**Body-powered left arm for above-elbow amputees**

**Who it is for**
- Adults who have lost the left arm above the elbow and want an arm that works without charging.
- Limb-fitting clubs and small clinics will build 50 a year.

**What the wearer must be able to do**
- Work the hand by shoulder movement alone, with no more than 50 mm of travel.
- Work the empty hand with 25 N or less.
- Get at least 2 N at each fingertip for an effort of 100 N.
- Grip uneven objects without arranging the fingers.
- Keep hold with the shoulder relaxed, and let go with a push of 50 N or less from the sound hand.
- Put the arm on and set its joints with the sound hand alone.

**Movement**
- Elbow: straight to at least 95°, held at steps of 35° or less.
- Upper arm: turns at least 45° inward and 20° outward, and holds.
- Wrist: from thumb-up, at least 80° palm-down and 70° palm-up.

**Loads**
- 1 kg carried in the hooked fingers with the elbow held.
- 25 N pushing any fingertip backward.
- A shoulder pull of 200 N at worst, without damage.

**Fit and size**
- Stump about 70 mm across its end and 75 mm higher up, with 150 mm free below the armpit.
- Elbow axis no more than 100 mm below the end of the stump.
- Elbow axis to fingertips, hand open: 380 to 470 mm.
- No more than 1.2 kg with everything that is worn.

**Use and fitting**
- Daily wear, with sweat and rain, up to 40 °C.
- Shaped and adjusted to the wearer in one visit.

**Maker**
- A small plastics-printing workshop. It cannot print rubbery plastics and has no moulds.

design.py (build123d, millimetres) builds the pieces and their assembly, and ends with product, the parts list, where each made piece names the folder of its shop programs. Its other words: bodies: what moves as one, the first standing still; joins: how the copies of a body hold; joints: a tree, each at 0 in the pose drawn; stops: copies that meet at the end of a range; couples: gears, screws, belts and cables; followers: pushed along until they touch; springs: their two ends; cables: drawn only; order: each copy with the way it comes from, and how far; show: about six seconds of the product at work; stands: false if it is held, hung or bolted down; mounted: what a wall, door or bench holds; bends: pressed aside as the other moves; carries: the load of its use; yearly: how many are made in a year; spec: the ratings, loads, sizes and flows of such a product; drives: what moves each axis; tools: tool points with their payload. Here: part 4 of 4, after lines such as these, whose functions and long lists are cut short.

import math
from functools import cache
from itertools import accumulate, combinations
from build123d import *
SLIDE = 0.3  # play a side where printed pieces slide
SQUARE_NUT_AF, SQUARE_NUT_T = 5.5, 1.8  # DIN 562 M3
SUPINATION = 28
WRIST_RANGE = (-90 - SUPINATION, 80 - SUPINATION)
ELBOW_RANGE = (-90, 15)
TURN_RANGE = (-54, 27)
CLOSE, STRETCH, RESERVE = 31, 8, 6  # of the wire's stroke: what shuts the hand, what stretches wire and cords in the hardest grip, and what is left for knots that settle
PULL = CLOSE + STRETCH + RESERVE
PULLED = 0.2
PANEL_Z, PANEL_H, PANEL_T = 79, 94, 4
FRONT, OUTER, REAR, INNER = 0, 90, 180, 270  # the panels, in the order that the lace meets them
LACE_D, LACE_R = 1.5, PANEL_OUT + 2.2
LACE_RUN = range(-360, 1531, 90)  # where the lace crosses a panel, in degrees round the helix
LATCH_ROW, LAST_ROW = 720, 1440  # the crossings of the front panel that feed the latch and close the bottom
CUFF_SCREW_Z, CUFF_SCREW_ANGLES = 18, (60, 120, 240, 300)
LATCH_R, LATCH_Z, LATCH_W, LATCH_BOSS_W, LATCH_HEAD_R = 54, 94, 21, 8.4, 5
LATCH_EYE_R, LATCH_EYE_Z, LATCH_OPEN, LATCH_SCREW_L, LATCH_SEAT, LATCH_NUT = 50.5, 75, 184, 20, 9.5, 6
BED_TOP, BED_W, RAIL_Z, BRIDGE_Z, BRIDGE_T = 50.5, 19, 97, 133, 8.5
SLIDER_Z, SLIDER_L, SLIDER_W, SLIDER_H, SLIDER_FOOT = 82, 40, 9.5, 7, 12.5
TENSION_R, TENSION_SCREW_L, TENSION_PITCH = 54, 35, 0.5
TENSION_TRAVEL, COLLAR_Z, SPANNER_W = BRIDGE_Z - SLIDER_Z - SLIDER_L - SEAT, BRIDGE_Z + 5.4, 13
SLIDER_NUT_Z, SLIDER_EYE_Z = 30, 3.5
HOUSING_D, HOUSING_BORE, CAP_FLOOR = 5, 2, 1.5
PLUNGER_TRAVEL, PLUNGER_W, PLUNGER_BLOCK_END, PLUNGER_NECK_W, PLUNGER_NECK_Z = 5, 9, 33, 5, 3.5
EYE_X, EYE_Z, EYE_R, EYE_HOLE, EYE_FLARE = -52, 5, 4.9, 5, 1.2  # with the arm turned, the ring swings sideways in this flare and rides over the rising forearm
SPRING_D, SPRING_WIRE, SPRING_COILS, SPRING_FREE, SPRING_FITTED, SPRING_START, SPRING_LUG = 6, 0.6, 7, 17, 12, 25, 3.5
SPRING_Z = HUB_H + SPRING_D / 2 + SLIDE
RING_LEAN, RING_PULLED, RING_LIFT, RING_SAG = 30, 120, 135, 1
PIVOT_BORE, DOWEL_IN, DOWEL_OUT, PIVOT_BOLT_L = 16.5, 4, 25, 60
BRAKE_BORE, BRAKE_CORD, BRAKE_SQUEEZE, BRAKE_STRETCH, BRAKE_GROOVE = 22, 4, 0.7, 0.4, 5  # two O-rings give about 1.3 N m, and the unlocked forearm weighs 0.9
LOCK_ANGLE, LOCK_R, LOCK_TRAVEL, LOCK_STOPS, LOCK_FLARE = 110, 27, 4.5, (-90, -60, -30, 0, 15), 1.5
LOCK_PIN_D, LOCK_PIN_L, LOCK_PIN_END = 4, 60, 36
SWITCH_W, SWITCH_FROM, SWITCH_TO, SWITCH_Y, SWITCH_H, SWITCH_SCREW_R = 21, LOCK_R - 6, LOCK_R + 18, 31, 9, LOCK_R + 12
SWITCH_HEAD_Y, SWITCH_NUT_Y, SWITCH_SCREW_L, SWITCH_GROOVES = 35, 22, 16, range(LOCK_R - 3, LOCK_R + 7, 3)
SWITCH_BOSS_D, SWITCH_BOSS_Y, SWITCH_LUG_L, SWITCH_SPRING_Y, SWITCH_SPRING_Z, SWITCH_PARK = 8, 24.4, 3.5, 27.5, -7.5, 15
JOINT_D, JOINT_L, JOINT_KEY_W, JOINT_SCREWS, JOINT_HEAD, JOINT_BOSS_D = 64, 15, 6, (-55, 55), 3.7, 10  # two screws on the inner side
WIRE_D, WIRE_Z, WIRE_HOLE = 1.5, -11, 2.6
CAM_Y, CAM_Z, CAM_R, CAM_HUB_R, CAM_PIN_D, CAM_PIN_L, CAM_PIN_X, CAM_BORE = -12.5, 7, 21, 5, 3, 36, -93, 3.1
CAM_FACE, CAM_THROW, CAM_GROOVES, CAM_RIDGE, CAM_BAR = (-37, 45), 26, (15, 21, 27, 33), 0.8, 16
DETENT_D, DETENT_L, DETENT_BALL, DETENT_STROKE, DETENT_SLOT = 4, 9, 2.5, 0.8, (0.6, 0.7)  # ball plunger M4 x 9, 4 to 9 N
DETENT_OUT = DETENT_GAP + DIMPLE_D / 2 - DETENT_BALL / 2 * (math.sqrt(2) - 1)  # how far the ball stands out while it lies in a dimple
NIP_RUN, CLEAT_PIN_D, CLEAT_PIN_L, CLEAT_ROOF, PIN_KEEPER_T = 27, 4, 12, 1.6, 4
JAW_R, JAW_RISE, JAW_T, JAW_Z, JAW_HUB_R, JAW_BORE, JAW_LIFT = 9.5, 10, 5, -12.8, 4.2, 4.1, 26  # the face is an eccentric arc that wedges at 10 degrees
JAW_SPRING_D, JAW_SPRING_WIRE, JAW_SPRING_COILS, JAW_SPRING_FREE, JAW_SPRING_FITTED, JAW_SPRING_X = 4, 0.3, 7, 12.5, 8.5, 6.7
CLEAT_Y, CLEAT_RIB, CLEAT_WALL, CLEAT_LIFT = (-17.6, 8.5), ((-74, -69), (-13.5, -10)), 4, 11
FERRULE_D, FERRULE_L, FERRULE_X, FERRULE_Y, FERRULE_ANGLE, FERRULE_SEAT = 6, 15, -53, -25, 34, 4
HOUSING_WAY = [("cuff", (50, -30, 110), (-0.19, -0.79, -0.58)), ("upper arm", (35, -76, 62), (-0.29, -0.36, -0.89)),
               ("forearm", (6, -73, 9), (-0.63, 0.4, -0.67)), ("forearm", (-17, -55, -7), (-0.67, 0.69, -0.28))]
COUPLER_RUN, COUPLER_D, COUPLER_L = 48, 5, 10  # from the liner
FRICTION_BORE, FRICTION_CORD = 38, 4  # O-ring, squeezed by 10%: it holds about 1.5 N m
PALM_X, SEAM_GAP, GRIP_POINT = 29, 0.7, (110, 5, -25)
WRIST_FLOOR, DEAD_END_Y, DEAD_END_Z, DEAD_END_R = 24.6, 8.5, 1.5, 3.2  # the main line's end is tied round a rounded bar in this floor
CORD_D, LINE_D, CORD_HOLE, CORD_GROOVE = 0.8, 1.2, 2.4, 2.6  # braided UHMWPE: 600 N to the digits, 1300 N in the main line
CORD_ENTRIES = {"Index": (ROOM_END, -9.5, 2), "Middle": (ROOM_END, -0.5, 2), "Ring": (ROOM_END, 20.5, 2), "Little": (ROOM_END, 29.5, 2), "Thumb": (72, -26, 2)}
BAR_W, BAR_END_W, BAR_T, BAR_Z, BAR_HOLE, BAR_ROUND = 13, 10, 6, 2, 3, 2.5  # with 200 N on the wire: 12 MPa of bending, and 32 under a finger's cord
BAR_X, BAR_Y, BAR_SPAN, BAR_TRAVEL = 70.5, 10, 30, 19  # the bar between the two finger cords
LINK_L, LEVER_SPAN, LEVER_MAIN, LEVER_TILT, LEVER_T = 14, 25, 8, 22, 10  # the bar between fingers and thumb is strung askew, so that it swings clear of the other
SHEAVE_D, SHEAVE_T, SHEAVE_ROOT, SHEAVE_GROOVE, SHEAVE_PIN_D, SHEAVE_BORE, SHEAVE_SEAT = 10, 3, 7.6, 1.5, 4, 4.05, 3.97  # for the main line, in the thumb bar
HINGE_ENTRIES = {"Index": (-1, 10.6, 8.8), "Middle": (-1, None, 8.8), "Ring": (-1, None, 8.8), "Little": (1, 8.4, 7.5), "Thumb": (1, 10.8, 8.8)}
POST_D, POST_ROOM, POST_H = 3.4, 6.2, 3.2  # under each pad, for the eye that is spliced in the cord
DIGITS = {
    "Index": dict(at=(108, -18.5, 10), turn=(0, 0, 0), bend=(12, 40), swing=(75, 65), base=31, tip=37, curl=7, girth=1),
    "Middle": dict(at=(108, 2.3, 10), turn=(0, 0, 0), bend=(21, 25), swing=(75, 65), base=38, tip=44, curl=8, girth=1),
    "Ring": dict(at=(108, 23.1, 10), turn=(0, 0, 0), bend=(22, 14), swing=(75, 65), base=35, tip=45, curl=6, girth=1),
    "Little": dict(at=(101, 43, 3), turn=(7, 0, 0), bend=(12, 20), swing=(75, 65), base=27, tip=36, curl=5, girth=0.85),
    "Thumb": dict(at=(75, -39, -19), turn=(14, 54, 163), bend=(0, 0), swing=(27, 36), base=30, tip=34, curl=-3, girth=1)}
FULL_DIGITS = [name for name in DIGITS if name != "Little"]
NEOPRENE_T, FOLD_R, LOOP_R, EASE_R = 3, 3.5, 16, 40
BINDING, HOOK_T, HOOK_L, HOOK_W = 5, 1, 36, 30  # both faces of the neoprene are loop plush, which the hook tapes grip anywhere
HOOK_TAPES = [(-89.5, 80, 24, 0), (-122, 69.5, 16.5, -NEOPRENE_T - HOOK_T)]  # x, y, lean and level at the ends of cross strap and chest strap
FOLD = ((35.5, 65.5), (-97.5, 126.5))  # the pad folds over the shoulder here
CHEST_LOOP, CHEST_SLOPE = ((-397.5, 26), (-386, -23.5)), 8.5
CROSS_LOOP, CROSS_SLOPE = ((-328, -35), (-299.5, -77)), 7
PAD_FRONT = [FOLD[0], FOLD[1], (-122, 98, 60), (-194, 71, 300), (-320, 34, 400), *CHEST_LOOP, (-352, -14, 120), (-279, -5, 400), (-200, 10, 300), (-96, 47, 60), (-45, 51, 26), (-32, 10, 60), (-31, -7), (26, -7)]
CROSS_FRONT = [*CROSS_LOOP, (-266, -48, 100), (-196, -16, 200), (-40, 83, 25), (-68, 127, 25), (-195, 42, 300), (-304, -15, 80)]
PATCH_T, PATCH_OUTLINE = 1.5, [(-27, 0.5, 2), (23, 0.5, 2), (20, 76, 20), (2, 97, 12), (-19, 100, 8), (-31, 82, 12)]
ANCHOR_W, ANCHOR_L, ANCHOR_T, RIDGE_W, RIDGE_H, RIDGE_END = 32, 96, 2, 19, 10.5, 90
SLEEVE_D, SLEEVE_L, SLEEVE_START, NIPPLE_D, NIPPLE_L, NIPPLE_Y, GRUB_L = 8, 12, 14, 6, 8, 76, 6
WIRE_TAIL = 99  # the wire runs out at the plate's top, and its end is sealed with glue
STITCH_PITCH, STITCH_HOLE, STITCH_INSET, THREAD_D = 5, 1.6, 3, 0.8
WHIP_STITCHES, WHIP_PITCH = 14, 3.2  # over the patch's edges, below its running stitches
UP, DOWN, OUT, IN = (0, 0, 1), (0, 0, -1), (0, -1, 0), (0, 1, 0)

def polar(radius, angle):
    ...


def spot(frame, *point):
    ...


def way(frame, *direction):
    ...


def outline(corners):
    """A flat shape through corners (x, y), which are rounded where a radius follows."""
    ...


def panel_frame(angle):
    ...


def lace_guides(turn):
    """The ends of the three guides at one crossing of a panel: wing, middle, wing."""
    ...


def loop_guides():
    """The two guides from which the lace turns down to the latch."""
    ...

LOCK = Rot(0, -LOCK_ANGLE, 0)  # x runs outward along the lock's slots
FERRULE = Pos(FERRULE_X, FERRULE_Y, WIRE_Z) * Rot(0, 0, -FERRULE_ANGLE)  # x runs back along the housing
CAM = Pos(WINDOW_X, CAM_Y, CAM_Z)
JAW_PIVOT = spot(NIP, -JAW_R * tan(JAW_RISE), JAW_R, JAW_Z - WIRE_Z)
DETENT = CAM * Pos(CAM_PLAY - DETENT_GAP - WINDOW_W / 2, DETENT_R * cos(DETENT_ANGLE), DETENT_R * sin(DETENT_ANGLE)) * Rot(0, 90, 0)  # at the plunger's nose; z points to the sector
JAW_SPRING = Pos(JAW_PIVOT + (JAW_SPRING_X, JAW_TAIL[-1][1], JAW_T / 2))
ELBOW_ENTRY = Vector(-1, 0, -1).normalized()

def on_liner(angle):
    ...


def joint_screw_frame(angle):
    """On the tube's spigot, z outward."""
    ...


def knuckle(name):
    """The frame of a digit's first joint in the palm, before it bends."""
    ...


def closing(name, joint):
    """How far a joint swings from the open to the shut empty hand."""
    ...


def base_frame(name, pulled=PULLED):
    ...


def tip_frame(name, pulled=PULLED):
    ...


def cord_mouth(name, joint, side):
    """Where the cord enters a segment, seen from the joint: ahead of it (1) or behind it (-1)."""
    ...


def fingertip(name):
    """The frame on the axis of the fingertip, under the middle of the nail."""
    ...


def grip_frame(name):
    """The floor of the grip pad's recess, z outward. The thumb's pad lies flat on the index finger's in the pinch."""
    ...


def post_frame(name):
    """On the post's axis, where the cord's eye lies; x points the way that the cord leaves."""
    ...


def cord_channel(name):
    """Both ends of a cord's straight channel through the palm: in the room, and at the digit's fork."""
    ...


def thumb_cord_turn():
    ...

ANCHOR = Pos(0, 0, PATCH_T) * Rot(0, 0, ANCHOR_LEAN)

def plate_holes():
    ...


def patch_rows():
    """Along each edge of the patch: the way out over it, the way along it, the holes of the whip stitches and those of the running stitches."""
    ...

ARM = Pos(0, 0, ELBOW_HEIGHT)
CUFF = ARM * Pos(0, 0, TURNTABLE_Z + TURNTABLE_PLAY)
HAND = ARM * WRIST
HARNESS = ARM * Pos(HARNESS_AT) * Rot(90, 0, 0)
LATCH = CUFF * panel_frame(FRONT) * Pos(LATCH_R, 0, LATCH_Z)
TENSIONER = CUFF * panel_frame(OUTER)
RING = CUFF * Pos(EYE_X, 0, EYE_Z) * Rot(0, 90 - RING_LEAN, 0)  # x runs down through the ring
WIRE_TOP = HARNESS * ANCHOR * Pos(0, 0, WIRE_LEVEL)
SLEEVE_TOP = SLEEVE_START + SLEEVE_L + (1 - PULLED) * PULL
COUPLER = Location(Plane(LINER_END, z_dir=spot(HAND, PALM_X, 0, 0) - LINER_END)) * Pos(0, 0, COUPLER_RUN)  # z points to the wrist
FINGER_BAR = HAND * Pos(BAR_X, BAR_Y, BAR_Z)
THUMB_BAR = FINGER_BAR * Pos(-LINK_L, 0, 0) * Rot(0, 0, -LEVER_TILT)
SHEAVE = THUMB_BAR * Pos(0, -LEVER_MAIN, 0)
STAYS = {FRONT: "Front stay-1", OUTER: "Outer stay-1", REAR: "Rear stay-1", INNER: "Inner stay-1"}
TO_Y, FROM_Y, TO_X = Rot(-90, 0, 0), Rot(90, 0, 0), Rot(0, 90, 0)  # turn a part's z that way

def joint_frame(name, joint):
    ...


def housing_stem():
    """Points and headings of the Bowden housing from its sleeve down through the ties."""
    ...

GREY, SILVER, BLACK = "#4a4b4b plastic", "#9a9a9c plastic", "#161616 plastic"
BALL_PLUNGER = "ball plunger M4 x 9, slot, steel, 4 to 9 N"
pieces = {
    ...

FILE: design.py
    "Centre washer": {"bought": "large or penny washer M6, 25 x 1.5, zinc steel", "material": "mild steel", "finish": "zinc steel", "grams": 5.4},
    "Lock pin": {"bought": f"ISO2338 {LOCK_PIN_D}x{LOCK_PIN_L}"}, "Sheave pin": {"bought": f"ISO2338 {SHEAVE_PIN_D}x{LEVER_T}"},
    "Switch screw": {"bought": f"button head screw ISO 7380 M3 x {SWITCH_SCREW_L}, locking patch", "material": "mild steel", "finish": "blackened steel", "grams": 1.1,
                     "threads": [{"male": True, "d": 3, "pitch": 0.5, "from": [0, 0, 0], "to": [0, 0, -SWITCH_SCREW_L]}]},
    "Switch nut": {"bought": "square nut DIN 562 M3, 5.5 x 1.8", "material": "mild steel", "finish": "zinc steel", "grams": 0.3,
                   "threads": [{"male": False, "d": 3, "pitch": 0.5, "from": [0, 0, 0], "to": [0, 0, SQUARE_NUT_T]}]},
    "Detent body": {"bought": BALL_PLUNGER, "material": "mild steel", "finish": "blackened steel", "grams": 0.67,  # set with thread lock
                    "threads": [{"male": True, "d": DETENT_D, "pitch": 0.7, "from": [0, 0, -DETENT_L], "to": [0, 0, 0]}]},
    "Detent ball": {"bought": BALL_PLUNGER, "material": "hardened steel", "finish": "hardened steel", "grams": 0.064},
    "Pivot bolt": {"bought": f"ISO4762 M5x{PIVOT_BOLT_L}", "finish": "blackened steel"}, "Pivot washer": {"bought": "ISO7089 M5", "finish": "blackened steel"}, "Pivot nut": {"bought": "ISO7040 M5"},
    "Grip lock pin": {"bought": f"ISO2338 {CAM_PIN_D}x{CAM_PIN_L}"}, "Cleat pin": {"bought": f"ISO2338 {CLEAT_PIN_D}x{CLEAT_PIN_L}"},
    "Brake ring": {"bought": f"ORING {BRAKE_BORE}x{BRAKE_CORD}"}, "Friction ring": {"bought": f"ORING {FRICTION_BORE}x{FRICTION_CORD}"},
    "Liner": {"bought": "PTFE tube 4 x 2, by the metre", "material": "PTFE", "finish": "white plastic", "grams": 0.4, "flexible": True},
    "Pull ring": {"bought": "split key ring 22, inside 18.4, wire 1.8 x 1.3, 5.5 kg", "material": "spring steel, nickel plated", "finish": "nickel", "grams": 2.1},
    "Cable tie": {"bought": "cable tie 2.5 x 100, nylon, 80 N", "material": "pa66", "finish": BLACK, "grams": 0.3, "flexible": True},
    "Bowden housing": {"bought": "Bowden housing 5 mm, lined steel coil, by the metre", "material": "steel", "finish": "black plastic", "grams": 27},
    "Ferrule": {"bought": "Bowden ferrule for 5 mm housing, 6 x 15", "material": "brass", "finish": "nickel", "grams": 1.2},
    "Guide sleeve": {"bought": "Bowden end sleeve for 5 mm housing, 8 x 12", "material": "brass", "finish": "nickel", "grams": 3.3},
    "Stop collar": {"bought": "crimp collar for 5 mm housing, 9 x 4", "material": "aluminium", "finish": "black paint", "grams": 0.5},
    "Wire nipple": {"bought": "screw nipple for 1.5 mm wire rope, 6 x 8, tapped M3", "material": "brass", "finish": "brass", "grams": 1.6,
                    "threads": [{"male": False, "d": 3, "pitch": 0.5, "from": [NIPPLE_D / 2, 0, NIPPLE_L / 2], "to": [0, 0, NIPPLE_L / 2]}]},
    "Nipple screw": {"bought": f"ISO4026 M3x{GRUB_L}"},
    "Coupler": {"bought": "crimp sleeve for 1.5 mm wire rope, 5 x 10", "material": "aluminium", "finish": "aluminium", "grams": 0.5},
    "Buckle": {"bought": "rectangular loop buckle for 50 mm webbing, acetal", "material": "acetal (POM)", "finish": BLACK, "grams": 2},
}


def copies(name, *numbers):
    return [f"{name}-{n}" for n in numbers]


def hinge_bar(name, joint):
    if joint:
        return "Little hinge-1" if name == "Little" else f"Short hinge-{FULL_DIGITS.index(name) + 1}"
    return {"Little": "Long hinge-1", "Thumb": "Long hinge-2"}.get(name, "Knuckle hinge-1")


def grip_pad(name):
    return f"Grip pad-{list(DIGITS).index(name) + 1}"


def segment(name, joint):
    """Body and copy of a digit's base (0) or tip (1), and of the hand (-1)."""
    part = ("base", "tip")[joint]
    return ("hand", "Palm-1") if joint < 0 else (f"{name.lower()} {part}", f"{name} {part}-1")


def joint_name(name, joint):
    return f"{name.lower()} {('knuckle', 'middle joint')[joint]}"


def about(frame, *axis):
    return {"at": frame.position, "axis": way(frame, *axis)}


def stroke(whole):
    """The range of anything that the wire moves, counted from where it stands."""
    return [-PULLED * whole, (1 - PULLED) * whole]


DIGIT_JOINTS = [(name, joint) for name in DIGITS for joint in (0, 1)]
KNUCKLE_BARS = ["Knuckle hinge-1", *copies("Long hinge", 1, 2)]
# The main line runs round the sheave and back to the wrist, so that the thumb bar goes half as far as the wire and pulls 1.9 times as hard.
LEVER_TRAVEL = CLOSE / 2
LEVER_SWING = math.degrees(math.asin((BAR_TRAVEL - LEVER_TRAVEL) / LEVER_MAIN))

bodies = {
    "cuff": list(STAYS.values()),  # the lace bends the four struts a few millimetres inward
    "latch": ["Latch lever-1", "Latch screw-1", "Lock nut M3-1"],
    "tension screw": ["Tension screw-1", "Lock nut M3-2"],
    "tension slider": ["Tension slider-1", "Tension nut-1"],
    "plunger": ["Plunger-1"],
    "pull ring": ["Pull ring-1"],
    "upper arm": ["Elbow housing-1", "Centre bolt-1", "Centre washer-1", "Centre nut-1", "Plunger spring-2"],
    "elbow switch": ["Elbow switch-1", "Lock pin-1", "Switch screw-1", "Switch nut-1"],
    "forearm": ["Forearm body-1", *copies("Brake ring", 1, 2), *copies("Elbow dowel", 1, 2), *copies("Pivot washer", 1, 2), "Pivot bolt-1", "Pivot nut-1", "Grip lock pin-1", "Detent body-1",
                "Cleat block-1", "Anvil-1", *copies("Cleat strap", 1, 2), *copies("Cleat pin", 1, 2), "Jaw spring-1", "Liner-1", "Ferrule-1", "Forearm tube-1",
                *copies("Insert", 9, 10, 11), *copies("Countersunk screw", 9, 10), "Friction ring-1", "Wrist pin-1"],
    "grip lock": ["Grip lock-1"],
    "detent ball": ["Detent ball-1"],
    "lock jaw": ["Lock jaw-1"],
    "hand": ["Wrist piece-1", "Retention ring-1", "Wrist stopper-1", "Palm-1", "Palm cover-1", *copies("Insert", 5, 6), *copies("Countersunk screw", 5, 6), *KNUCKLE_BARS],
    "thumb bar": ["Thumb bar-1", "Sheave-1", "Sheave pin-1"],  # the sheave turns freely on its pin
    "finger bar": ["Finger bar-1", "Coupler-1"],
    **{segment(name, 0)[0]: [segment(name, 0)[1]] for name in DIGITS},
    **{segment(name, 1)[0]: [segment(name, 1)[1], hinge_bar(name, 1), grip_pad(name)] for name in DIGITS},
    "harness": ["Shoulder pad-1", "Cross strap-1", *copies("Hook tape", 1, 2), *copies("Buckle keeper", 1, 2), *copies("Buckle", 1, 2), "Arm tab-1", "Anchor patch-1", "Anchor plate-1", "Wire nipple-1", "Nipple screw-1"],
}

joins = [
    *([STAYS[side], STAYS[end], "glue"] for side in (OUTER, INNER) for end in (FRONT, REAR)),
    *([f"Panel pad-{n + 1}", stay, "glue"] for n, stay in enumerate(STAYS.values())),
    *([tie, other, "tie"] for tie in copies("Cable tie", 1, 2, 3) for other in (STAYS[REAR], "Bowden housing-1")),
    ["Guide sleeve-1", "Bowden housing-1", "crimp"], ["Stop collar-1", "Bowden housing-1", "crimp"],
    *([insert, host, "press"] for host, numbers in (("Top plate-1", (1, 2, 3, 4, 7, 8)), ("Palm-1", (5, 6)), ("Forearm tube-1", (9, 10)), ("Forearm body-1", (11,)))
      for insert in copies("Insert", *numbers)),  # melted in
    ["Lock pin-1", "Elbow switch-1", "glue"], ["Ferrule-1", "Forearm body-1", "glue"], ["Sheave pin-1", "Thumb bar-1", "press"],
    ["Wrist pin-1", "Forearm tube-1", "glue"], ["Retention ring-1", "Wrist piece-1", "snap"], ["Wrist stopper-1", "Wrist piece-1", "snap"], ["Palm-1", "Wrist piece-1", "glue"],
    *([bar, "Palm-1", "glue"] for bar in KNUCKLE_BARS), *([hinge_bar(name, 1), segment(name, 1)[1], "glue"] for name in DIGITS),
    *([grip_pad(name), segment(name, 1)[1], "glue"] for name in DIGITS),
    ["Cross strap-1", "Shoulder pad-1", "sew"],  # only its far end, inside the fold
    ["Hook tape-1", "Cross strap-1", "sew"], ["Hook tape-2", "Shoulder pad-1", "sew"],
    ["Anchor patch-1", "Shoulder pad-1", "sew"], ["Anchor plate-1", "Anchor patch-1", "sew"], ["Arm tab-1", "Buckle keeper-2", "sew"],
    *([f"Buckle keeper-{n}", "Shoulder pad-1", "sew"] for n in (1, 2)),
    *([f"Buckle keeper-{n}", f"Buckle-{n}", "sew"] for n in (1, 2)),  # the buckle swings in the sewn loop
]

joints = [
    {"name": "shoulder pull", "type": "slide", "on": "cuff", "moves": "harness", **about(WIRE_TOP * Pos(0, SLEEVE_TOP, 0), 0, 1, 0), "range": stroke(PULL),
     "after": {"grip lock": CAM_THROW}, "holds_by": ["Lock jaw-1", "Anvil-1"]},  # the jaw holds the wire on its anvil, and the straps hang free
    {"name": "upper arm turn", "type": "hinge", "on": "cuff", "moves": "upper arm", **about(CUFF, 0, 0, 1), "range": TURN_RANGE,
     "after": {"pull ring": RING_PULLED, "plunger": PLUNGER_TRAVEL}, "holds_by": ["Plunger-1", "Elbow housing-1"]},  # a finger in the ring draws the plunger
    {"name": "elbow", "type": "hinge", "on": "upper arm", "moves": "forearm", **about(ARM, 0, 1, 0), "range": ELBOW_RANGE,
     "after": {"elbow switch.slide": LOCK_TRAVEL}, "holds_by": ["Lock pin-1", "Forearm body-1"], "lifted": True},
    {"name": "wrist", "type": "hinge", "on": "forearm", "moves": "hand", **about(HAND, -1, 0, 0), "range": WRIST_RANGE,
     "holds_by": ["Friction ring-1", "Wrist piece-1"], "lifted": True},
    # both bars hang on their cords, on which they also shift sideways, and the finger bar tilts
    {"name": "whippletree", "type": "slide", "on": "hand", "moves": "finger bar", **about(FINGER_BAR, -1, 0, 0), "range": stroke(BAR_TRAVEL), "slack": True},
    {"name": "thumb bar", "type": "hinge", "on": "finger bar", "moves": "thumb bar", **about(THUMB_BAR, *UP), "range": stroke(LEVER_SWING), "slack": True},
    *({"name": joint_name(name, joint), "type": "hinge", "on": segment(name, joint - 1)[0], "moves": segment(name, joint)[0], **about(joint_frame(name, joint), 0, 1, 0),
       "range": stroke(DIGITS[name]["swing"][joint]), "flexes": hinge_bar(name, joint)} for name, joint in DIGIT_JOINTS),
    {"name": "plunger", "type": "slide", "on": "cuff", "moves": "plunger", **about(CUFF * Pos(-PLUNGER_BLOCK_END, 0, EYE_Z), -1, 0, 0), "range": [0, PLUNGER_TRAVEL]},
    {"name": "pull ring", "type": "hinge", "on": "plunger", "moves": "pull ring", **about(RING, 0, 1, 0), "range": [0, RING_LIFT], "slack": True},
    {"name": "elbow switch", "type": "turn-slide", "on": "upper arm", "moves": "elbow switch", **about(ARM * LOCK * Pos(LOCK_R, SWITCH_Y, 0), 1, 0, 0), "about": IN,
     "range": {"slide": [0, LOCK_TRAVEL], "turn": [0, SWITCH_PARK]}, "after": {"elbow switch.slide": LOCK_TRAVEL}},
    {"name": "grip lock", "type": "hinge", "on": "forearm", "moves": "grip lock", **about(ARM * CAM, 1, 0, 0), "range": [0, CAM_THROW],
     "holds_by": ["Detent ball-1", "Grip lock-1"]},
    {"name": "detent", "type": "slide", "on": "forearm", "moves": "detent ball", **about(ARM * DETENT, *DOWN), "range": [DETENT_OUT - DETENT_STROKE, DETENT_OUT]},
    {"name": "lock jaw", "type": "hinge", "on": "forearm", "moves": "lock jaw", **about(ARM * Pos(JAW_PIVOT), *UP), "range": [0, JAW_LIFT]},
    {"name": "latch", "type": "hinge", "on": "cuff", "moves": "latch", **about(LATCH, 0, -1, 0), "range": [0, LATCH_OPEN],
     "holds_by": "hand"},  # the lace holds it shut, 4 mm past centre
    {"name": "tension screw", "type": "hinge", "on": "cuff", "moves": "tension screw", **about(TENSIONER * Pos(TENSION_R, 0, BRIDGE_Z), 0, 0, -1), "range": [0, 360 * TENSION_TRAVEL / TENSION_PITCH]},
    {"name": "tension slider", "type": "slide", "on": "cuff", "moves": "tension slider", **about(TENSIONER * Pos(TENSION_R, 0, RAIL_Z), 0, 0, 1), "range": [0, TENSION_TRAVEL]},
]

stops = [
    *({"joint": "shoulder pull", "at": end, "between": ["Anchor plate-1", "Guide sleeve-1"]} for end in stroke(PULL)),
    *({"joint": "upper arm turn", "at": end, "between": ["Elbow housing-1", "Top plate-1"]} for end in TURN_RANGE),
    {"joint": "elbow", "at": ELBOW_RANGE[0], "between": ["Forearm body-1", "Elbow housing-1"]}, {"joint": "elbow", "at": ELBOW_RANGE[1], "between": ["Forearm body-1", "Lock pin-1"]},
    *({"joint": "wrist", "at": end, "between": ["Wrist stopper-1", "Wrist pin-1"]} for end in WRIST_RANGE),
    *({"joint": joint_name(name, joint), "at": end, "between": [segment(name, joint)[1], segment(name, joint - 1)[1]]}
      for name, joint in DIGIT_JOINTS for end in stroke(DIGITS[name]["swing"][joint])[:2 if name == "Thumb" else 1]),
    {"joint": "plunger", "at": 0, "between": ["Plunger-1", "Elbow housing-1"]}, {"joint": "plunger", "at": PLUNGER_TRAVEL, "between": ["Plunger-1", "Top plate-1"]},
    *({"joint": "elbow switch.slide", "at": end, "between": ["Lock pin-1", "Elbow housing-1"]} for end in (0, LOCK_TRAVEL)),
    *({"joint": "elbow switch.turn", "at": end, "between": ["Switch screw-1", "Elbow housing-1"]} for end in (0, SWITCH_PARK)),
    *({"joint": "grip lock", "at": end, "between": ["Grip lock-1", "Forearm body-1"]} for end in (0, CAM_THROW)),
    *({"joint": "latch", "at": end, "between": ["Latch lever-1", STAYS[FRONT]]} for end in (0, LATCH_OPEN)),
]

# A finger takes up 21 mm of cord, 12 at its knuckle and 9 at its middle joint, and the thumb 8.
# The thumb has the larger share of the pull and comes to its two stops first; the index finger then lands on it, and the others go on to a fist.
couples = [
    {"follows": "whippletree", "drive": "shoulder pull", "ratio": BAR_TRAVEL / PULL, "cable": True},
    {"follows": "thumb bar", "drive": "whippletree", "ratio": LEVER_SWING / BAR_TRAVEL, "cable": True},
    *({"follows": joint_name(name, joint), "drive": drive, "ratio": closing(name, joint) / whole, "cable": True}
      for name, joint in DIGIT_JOINTS for drive, whole in [("thumb bar", LEVER_SWING) if name == "Thumb" else ("whippletree", BAR_TRAVEL)]),
    {"follows": "tension slider", "drive": "tension screw", "ratio": TENSION_PITCH / 360, "between": ["Tension nut-1", "Tension screw-1"]},
]


# ---------------------------------------------------------------- cables
def through(body, frame, point, heading):
    return [body, spot(frame, *point), way(frame, *heading)]


def taut(body, frame, start, end):
    return [through(body, frame, point, Vector(end) - Vector(start)) for point in (start, end)]


def backward(run):
    return [[body, point, -heading] for body, point, heading in reversed(run)]


def lace():
    """Knotted behind its first and its last guide. The latch draws in about 60 mm of it, and the slider 12 more."""
    run = []
    for turn in LACE_RUN:
        frame, (left, middle, right) = CUFF * panel_frame(turn), lace_guides(turn)
        run += taut("cuff", frame, *left)
        if turn == LATCH_ROW:
            (down, up), eye = loop_guides(), Vector(LATCH_EYE_R - LATCH_R, 0, LATCH_EYE_Z - LATCH_Z)
            run += taut("cuff", frame, *down) + taut("latch", LATCH, eye - (0, LATCH_W / 2, 0), eye + (0, LATCH_W / 2, 0)) + backward(taut("cuff", frame, *up))
        elif turn == LACE_RUN[-1]:
            run += taut("tension slider", frame, (TENSION_R - 0.6, -1, SLIDER_Z + SLIDER_EYE_Z), (TENSION_R - 0.6, 1, SLIDER_Z + SLIDER_EYE_Z))
        else:
            run += taut("cuff", frame, *middle)
        run += taut("cuff", frame, *right)
    return run


def housing_bend():
    """The Bowden housing from the last tie round the elbow to its ferrule."""
    return [["cuff", *housing_stem()[-1]], *(through(body, ARM, point, heading) for body, point, heading in HOUSING_WAY), *taut("forearm", ARM * FERRULE, (FERRULE_L, 0, 0), (2, 0, 0))]


def drive_wire():
    """From the nipple through the housing, past the jaw and through the liner to the coupler.

    With the forearm tube unscrewed, a new wire is fed in at the liner."""
    return [through("harness", WIRE_TOP, (0, WIRE_TAIL, 0), (0, -1, 0)), *(["cuff", *place] for place in housing_stem()[:-1]), *housing_bend(),
            *(through("forearm", ARM * on_liner(share * FERRULE_ANGLE), (0, 0, 0), IN) for share in (0, 0.5, 1)), through("finger bar", COUPLER, (0, 0, COUPLER_L / 2), UP)]


def round_bar(body, hole, toward, face=1):
    """A cord that comes from this direction over (1) or under (-1) a bar, goes through a hole, and leaves the same way on the other face."""
    out, lift = Vector(toward).normalized(), Vector(0, 0, face * ((LEVER_T if body == "thumb bar" else BAR_T) + LINE_D) / 2)
    saddle = out * (BAR_HOLE / 2 + BAR_ROUND)
    return [through(body, hole, saddle + lift, -out), through(body, hole, (0, 0, 0), -lift), through(body, hole, saddle - lift, out)]


def main_line():
    """Hitched round the wire behind the crimped coupler. It runs round the sheave and back, and is tied in a loop round the bar in the wrist piece's floor."""
    bar = HAND * Pos((WRIST_FLOOR + PALM_X) / 2, DEAD_END_Y, DEAD_END_Z) * FROM_Y
    sheave = [through("thumb bar", SHEAVE, polar((SHEAVE_ROOT + LINE_D) / 2, angle), polar(1, angle + 90)) for angle in range(LEVER_TILT - 90, LEVER_TILT + 91, 45)]
    loop = [through("hand", bar, polar(DEAD_END_R - 0.4, angle), polar(1, angle + 90)) for angle in (90, 180, 270)]
    knot = through("hand", bar, (2 * DEAD_END_R, 0, 0), (-1, 0, 0))
    return [through("finger bar", COUPLER, (0, 0, COUPLER_L / 2), UP), through("hand", HAND, (PALM_X, 0, 0), (1, 0, 0)), *sheave, knot, *loop, *backward([knot])]


def link():
    """A closed loop through both bars. It is laid twice round"""
    loop = round_bar("finger bar", FINGER_BAR, (-1, 0)) + round_bar("thumb bar", THUMB_BAR, polar(1, LEVER_TILT), -1)
    return loop + loop[:1]


def digit_cord(name):
    """From the eye round the post under the grip pad to the palm's room."""
    inside, mouth = cord_channel(name)
    base, tip = HAND * base_frame(name), HAND * tip_frame(name)
    eye = [through(segment(name, 1)[0], tip * post_frame(name), polar((POST_D + CORD_D) / 2 + SLIDE, angle), polar(1, angle + 90)) for angle in (45, 135, 225, 315)]
    turn = [through("hand", HAND, thumb_cord_turn(), way(knuckle(name), -1, 0, 0))] if name == "Thumb" else []
    return [*eye, *taut(segment(name, 1)[0], tip, spot(post_frame(name), POST_ROOM / 2, 0, 0), cord_mouth(name, 1, 1)),
            *taut(segment(name, 0)[0], base, cord_mouth(name, 1, -1) + (DIGITS[name]["base"], 0, 0), cord_mouth(name, 0, 1)), *turn, *taut("hand", HAND, mouth, inside)]


def pair_cord(first, second, side):
    """It slides through the bar's end, and so shares the pull between its two fingers."""
    return digit_cord(first) + round_bar("finger bar", FINGER_BAR * Pos(0, side * BAR_SPAN / 2, 0), (1, 0)) + backward(digit_cord(second))


def thumb_cord():
    """Ends in a loop round the bar's end, tied back on itself."""
    hole = THUMB_BAR * Pos(0, -LEVER_SPAN, 0)
    toward = spot(hole.inverse() * HAND, *CORD_ENTRIES["Thumb"]).normalized()
    knot = through("thumb bar", hole, toward * BAR_W, -toward)
    return [*digit_cord("Thumb"), knot, *round_bar("thumb bar", hole, toward), *backward([knot])]


def stitches(frame, holes, level):
    return [[through("harness", frame, a + (0, 0, level - 0.8), UP), through("harness", frame, (a + b) / 2 + (0, 0, level + THREAD_D), b - a), through("harness", frame, b + (0, 0, level - 0.8), DOWN)]
            for a, b in zip(holes[::2], holes[1::2])]


def patch_stitches():
    """Slanted whip stitches over both edges of the patch, and running stitches above them."""
    runs = []
    for out, along, whipped, running in patch_rows():
        over = out * (STITCH_INSET + THREAD_D) + along * WHIP_PITCH / 2
        runs += [[through("harness", HARNESS, hole + (0, 0, PATCH_T - 0.8), UP), through("harness", HARNESS, hole + over / 2 + (0, 0, PATCH_T + THREAD_D), over),
                  through("harness", HARNESS, hole + over + (0, 0, THREAD_D / 2), DOWN)] for hole in whipped] + stitches(HARNESS, running, PATCH_T)
    return runs


def box_stitch():
    """Holds the hook tape to the cross strap."""
    x, y, lean, level = HOOK_TAPES[0]
    frame = HARNESS * Pos(x, y, level + HOOK_T + NEOPRENE_T + THREAD_D / 2) * Rot(0, 0, lean)
    corners = [(i * (HOOK_L / 2 - 1), j * (HOOK_W / 2 - 1), 0) for i in (-1, 1) for j in (-1, 1)]
    return [taut("harness", frame, a, b) for a, b in combinations(corners, 2)]


def binding_seam(corners, level, *folds):
    """The seam of the tape that is bound round a strap's cut edges, as far as the anchor patch."""
    edges = [edge for edge in outline(corners).outer_wire().offset_2d(-BINDING).order_edges() if edge.length > BINDING and edge.center().X < PATCH_OUTLINE[-1][0]]
    edges = [edge for edge in edges if all(Edge.make_line(*line).distance_to(edge @ 0.5) > BINDING + 1 for line in folds)]
    return [[through("harness", HARNESS, edge @ t + (0, 0, level + THREAD_D / 2), edge % t) for t in (0, 0.5, 1)] for edge in edges]


# The only supply is the wearer's shoulder. With the losses in housing and cords, about 20 N shut the empty hand, and 100 N press each fingertip with 3 N.
# The twisted bars draw the wire back with about 3 N at the open stop. Nothing is electric.
cables = [
    {"d": HOUSING_D, "finish": "black plastic", "through": housing_bend()},  # one length with the piece that is tied to the cuff
    {"d": WIRE_D, "finish": "stainless steel", "through": drive_wire()},
    {"d": LINE_D, "finish": "black fabric", "through": main_line()},
    {"d": LINE_D, "finish": "black fabric", "through": link()},
    {"d": CORD_D, "finish": "black fabric", "through": pair_cord("Index", "Middle", -1)},
    {"d": CORD_D, "finish": "black fabric", "through": pair_cord("Ring", "Little", 1)},
    {"d": CORD_D, "finish": "black fabric", "through": thumb_cord()},
    {"d": LACE_D, "finish": "black fabric", "through": lace()},
    *({"d": THREAD_D, "finish": "#a9a69c plastic", "through": run} for run in stitches(HARNESS * ANCHOR, plate_holes(), ANCHOR_T) + patch_stitches()),
    *({"d": THREAD_D, "finish": "black fabric", "through": run} for run in box_stitch() + binding_seam(CROSS_FRONT, HOOK_T + NEOPRENE_T, CROSS_LOOP) + binding_seam(PAD_FRONT, 0, FOLD, CHEST_LOOP)),
]


# ---------------------------------------------------------------- order of assembly
def put(what, frame=None, heading=None, travel=30, **more):
    step = {"put": [what] if isinstance(what, str) else what, **more}
    return {**step, "from": way(frame, *heading), "travel": travel} if frame else step


def digit_group(name):
    tip = HAND * tip_frame(name)
    return {"group": name.lower(), "steps": [put(segment(name, 0)[1]), put(segment(name, 1)[1], tip, (1, 0, 0), 25), put(hinge_bar(name, 1), tip, (0, HINGE_ENTRIES[name][0], 0), 25),
                                             put(grip_pad(name), tip * grip_frame(name), (0, 0, 1), 5)]}


def digit_fitting(name):
    return [digit_group(name), put("@" + name.lower(), HAND * knuckle(name), (1, 0, 0), 30)]


def knuckle_bar(name, travel):
    return put(hinge_bar(name, 0), HAND * knuckle(name), (0, HINGE_ENTRIES[name][0], 0), travel)


hand_steps = [
    put("Palm-1"), put(copies("Insert", 5, 6), HAND, DOWN), *digit_fitting("Little"), knuckle_bar("Little", 25), *digit_fitting("Thumb"), knuckle_bar("Thumb", 25),
    *(step for name in ("Ring", "Middle", "Index") for step in digit_fitting(name)), knuckle_bar("Index", 70),
    {"group": "lever", "steps": [put("Thumb bar-1"), put("Sheave-1", SHEAVE, polar(1, 180 + LEVER_TILT / 2), 15), put("Sheave pin-1", SHEAVE, UP, 12)]},
    put("Wrist piece-1", HAND, (-1, 0, 0), 15), put("Finger bar-1", HAND, DOWN, 40), put("@lever", HAND, DOWN, 40), put("Palm cover-1", HAND, DOWN), put(copies("Countersunk screw", 5, 6), HAND, DOWN, 15)]
tube_steps = [
    put("Forearm tube-1"), *(put(f"Insert-{n + 9}", joint_screw_frame(angle), UP, 12) for n, angle in enumerate(JOINT_SCREWS)), put("Wrist pin-1", ARM, (1, 0, 0), 180),
    {"group": "hand", "steps": [*hand_steps, put("Friction ring-1", HAND, (-1, 0, 0), 10)]}, put("@hand", HAND, (1, 0, 0)),
    put("Retention ring-1", HAND, DOWN, 35), put("Wrist stopper-1", HAND, DOWN, 20), put("Coupler-1", ARM, (1, 0, 0), 80)]
cleat_steps = [put("Cleat block-1"), put("Jaw spring-1", ARM, OUT, 25), put(copies("Cleat strap", 1, 2), ARM, OUT, 25), put("Lock jaw-1", ARM, OUT, 25), put("Anvil-1", ARM, OUT, 15),
               put(copies("Cleat pin", 1, 2), ARM, DOWN, 15)]
forearm_steps = [
    put("Forearm body-1"), put("Insert-11", DETENT, DOWN, 25), put("Liner-1", in_place="threaded"), {"group": "cleat", "steps": cleat_steps}, put("@cleat", path=[(0, 0, CLEAT_LIFT), (0, -50, 0)]),
    put("Grip lock-1", ARM, OUT, 40), put("Grip lock pin-1", ARM, (-1, 0, 0), 55), put(["Detent body-1", "Detent ball-1"], DETENT, DOWN, 25), put("Ferrule-1", ARM * FERRULE, (1, 0, 0)),
    {"group": "tube", "steps": tube_steps}, put("@tube", ARM, (-1, 0, 0), 20), *(put(f"Countersunk screw-{n + 9}", joint_screw_frame(angle), UP, 15) for n, angle in enumerate(JOINT_SCREWS)),
    put("Brake ring-1", ARM, OUT, 10), put("Brake ring-2", ARM, IN, 10)]
cuff_steps = [
    put(STAYS[FRONT]), put(STAYS[OUTER], CUFF, OUT, 20), put(STAYS[REAR], CUFF, DOWN, 40), put(STAYS[INNER], CUFF, IN, 20), *(put(f"Panel pad-{n}", CUFF, UP, PANEL_H + 5) for n in (1, 2, 3, 4)),
    put("Latch lever-1", LATCH, (1, 0, 0), 20), put("Lock nut M3-1", LATCH, OUT, 10), put("Latch screw-1", LATCH, IN, 25),
    put("Lock nut M3-2", TENSIONER, (1, 0, 0), 10), {"group": "slider", "steps": [put("Tension slider-1"), put("Tension nut-1", TENSIONER, (1, 0, 0), 10)]},
    put("@slider", CUFF, DOWN), put("Tension screw-1", CUFF, UP, 70)]
plate_steps = [
    put("Top plate-1"), *(put(f"Insert-{n + 1}", panel_frame(angle), (1, 0, 0), 12) for n, angle in enumerate(CUFF_SCREW_ANGLES)),
    put(copies("Insert", 7, 8), CUFF, UP, 12), put("Plunger spring-1", CUFF, DOWN, 20), put("Plunger-1", CUFF, DOWN, 20)]
harness_steps = [
    put("Shoulder pad-1"), put(copies("Hook tape", 1, 2), in_place="threaded"), put("Cross strap-1", in_place="threaded"),  # they are sewn, and the straps laid round the pad
    *({"group": f"buckle {n}", "steps": [put(f"Buckle-{n}"), put(f"Buckle keeper-{n}", in_place="threaded")]} for n in (1, 2)), *(put(f"@buckle {n}", HARNESS, OUT, 35) for n in (1, 2)),
    put("Arm tab-1", HARNESS, DOWN, 10), put("Anchor patch-1", HARNESS, UP, 10),
    {"group": "anchor", "steps": [put("Bowden housing-1"), put("Guide sleeve-1", WIRE_TOP, IN, 20), put("Stop collar-1", CUFF, DOWN, 35), put("Anchor plate-1", HARNESS, UP, 12),
                                  put("Wire nipple-1", HARNESS, DOWN, 12), put("Nipple screw-1", WIRE_TOP, (1, 0, 0), 12)]},
    put("@anchor", HARNESS, UP, 15)]
order = [
    put("Elbow housing-1"), put("Centre bolt-1", ARM, DOWN, 120), {"group": "top plate", "steps": plate_steps}, put("@top plate", CUFF, UP),
    put("Centre washer-1", CUFF, UP), put("Centre nut-1", CUFF, UP), put("Switch nut-1", ARM, OUT, 10),
    {"group": "forearm", "steps": forearm_steps}, put("@forearm", ARM, ELBOW_ENTRY, 100),
    put("Elbow dowel-1", ARM, OUT, 40), put("Elbow dowel-2", ARM, IN, 40), put("Pivot washer-1", ARM, OUT, 20), put("Pivot washer-2", ARM, IN, 20),
    put("Pivot bolt-1", ARM, OUT, 75), put("Pivot nut-1", ARM, IN, 20),
    put("Plunger spring-2", ARM, IN, 20), {"group": "switch", "steps": [put("Elbow switch-1"), put("Lock pin-1", ARM, OUT, 15)]}, put("@switch", ARM, IN, 70), put("Switch screw-1", ARM, IN, 25),
    {"group": "cuff", "steps": cuff_steps}, put("@cuff", CUFF, UP, 40),
    *(put(f"Countersunk screw-{n + 1}", panel_frame(angle), (1, 0, 0), 15) for n, angle in enumerate(CUFF_SCREW_ANGLES)),
    put("Socket-1", CUFF, UP, 150), put(copies("Countersunk screw", 7, 8), CUFF, UP, 15), put("Pull ring-1", in_place="opened"),
    {"group": "harness", "steps": harness_steps}, put("@harness", ARM, (1, 0, 0), 30), put(copies("Cable tie", 1, 2, 3), in_place="tied")]

OPEN, SHUT = stroke(PULL)
show = [
    {"move": {"grip lock": CAM_THROW, "elbow switch.slide": LOCK_TRAVEL}, "seconds": 0.3},
    {"move": {"elbow switch.turn": SWITCH_PARK}, "seconds": 0.1},
    {"move": {"shoulder pull": OPEN, "elbow": -60, "wrist": -SUPINATION}, "seconds": 1.1},
    {"move": {"shoulder pull": SHUT}, "seconds": 0.9},
    {"move": {"grip lock": 0}, "seconds": 0.2},
    {"move": {"elbow": ELBOW_RANGE[1], "wrist": WRIST_RANGE[1]}, "seconds": 1},
    {"move": {"elbow": 0}, "seconds": 0.3},
    {"move": {"pull ring": RING_PULLED, "plunger": PLUNGER_TRAVEL}, "seconds": 0.3},
    {"move": {"upper arm turn": TURN_RANGE[0]}, "seconds": 0.7},
    {"move": {"upper arm turn": 0, "wrist": -70, "elbow switch.turn": 0}, "seconds": 0.8},
    {"move": {"grip lock": CAM_THROW, "pull ring": 0, "plunger": 0, "elbow switch.slide": 0}, "seconds": 0.3},
    {"move": {"shoulder pull": 0, "wrist": 0}, "seconds": 0.8},
    {"move": {"grip lock": 0}, "seconds": 0.2}]

springs = [
    {"copy": "Plunger spring-1", "from": ["cuff", spot(CUFF, -SPRING_START - SPRING_FITTED, 0, SPRING_Z)], "to": ["plunger", spot(CUFF, -SPRING_START, 0, SPRING_Z)]},
    {"copy": "Plunger spring-2", "from": ["upper arm", spot(ARM * LOCK, LOCK_R + SPRING_FITTED, SWITCH_SPRING_Y, SWITCH_SPRING_Z)], "to": ["elbow switch", spot(ARM * LOCK, LOCK_R, SWITCH_SPRING_Y, SWITCH_SPRING_Z)]},
    {"copy": "Jaw spring-1", "from": ["forearm", spot(ARM * JAW_SPRING, 0, JAW_SPRING_FITTED, 0)], "to": ["lock jaw", spot(ARM * JAW_SPRING, 0, 0, 0)]}]

product = {
    "name": "Body-powered above-elbow arm prosthesis", "yearly": 50, "pieces": pieces, "bodies": bodies, "joins": joins, "joints": joints, "stops": stops, "couples": couples,
    "bends": [["Knuckle hinge-1", segment(name, 0)[1]] for name in ("Index", "Middle", "Ring")],
    "springs": springs, "followers": [{"joint": "lock jaw", "between": ["Lock jaw-1", "Grip lock-1"], "toward": -1},
                                      {"joint": "detent", "between": ["Detent ball-1", "Grip lock-1"], "toward": -1}],
    "cables": cables, "order": order, "show": show,
    "stands": False, "mounted": [*STAYS.values(), "Shoulder pad-1"],  # the wearer's stump and shoulder hold them
    "drives": [],  # no axis has a motor: the shoulder closes the hand, and the sound hand sets the rest
    "tools": [{"on": "Palm-1", "at": spot(HAND, *GRIP_POINT), "payload_kg": 1}],  # it hangs in the hooked fingers, close to the knuckles
    "carries": [{"on": ["Palm-1"], "newtons": 10}],
    "spec": {
        "grams": 900,
        "work": [{"drive": "shoulder pull", "by": "arm", "out": "middle knuckle", "travel": 73, "newtons": 200}],
        "loads": [{"on": "Palm-1", "newtons": 10, "way": DOWN, "at": spot(HAND, *GRIP_POINT)},
                  *({"on": f"{name} tip-1", "newtons": 25, "way": way(HAND * tip_frame(name), *UP), "at": spot(HAND * tip_frame(name) * fingertip(name), 0, 0, 0)} for name in ("Index", "Little"))]},
}
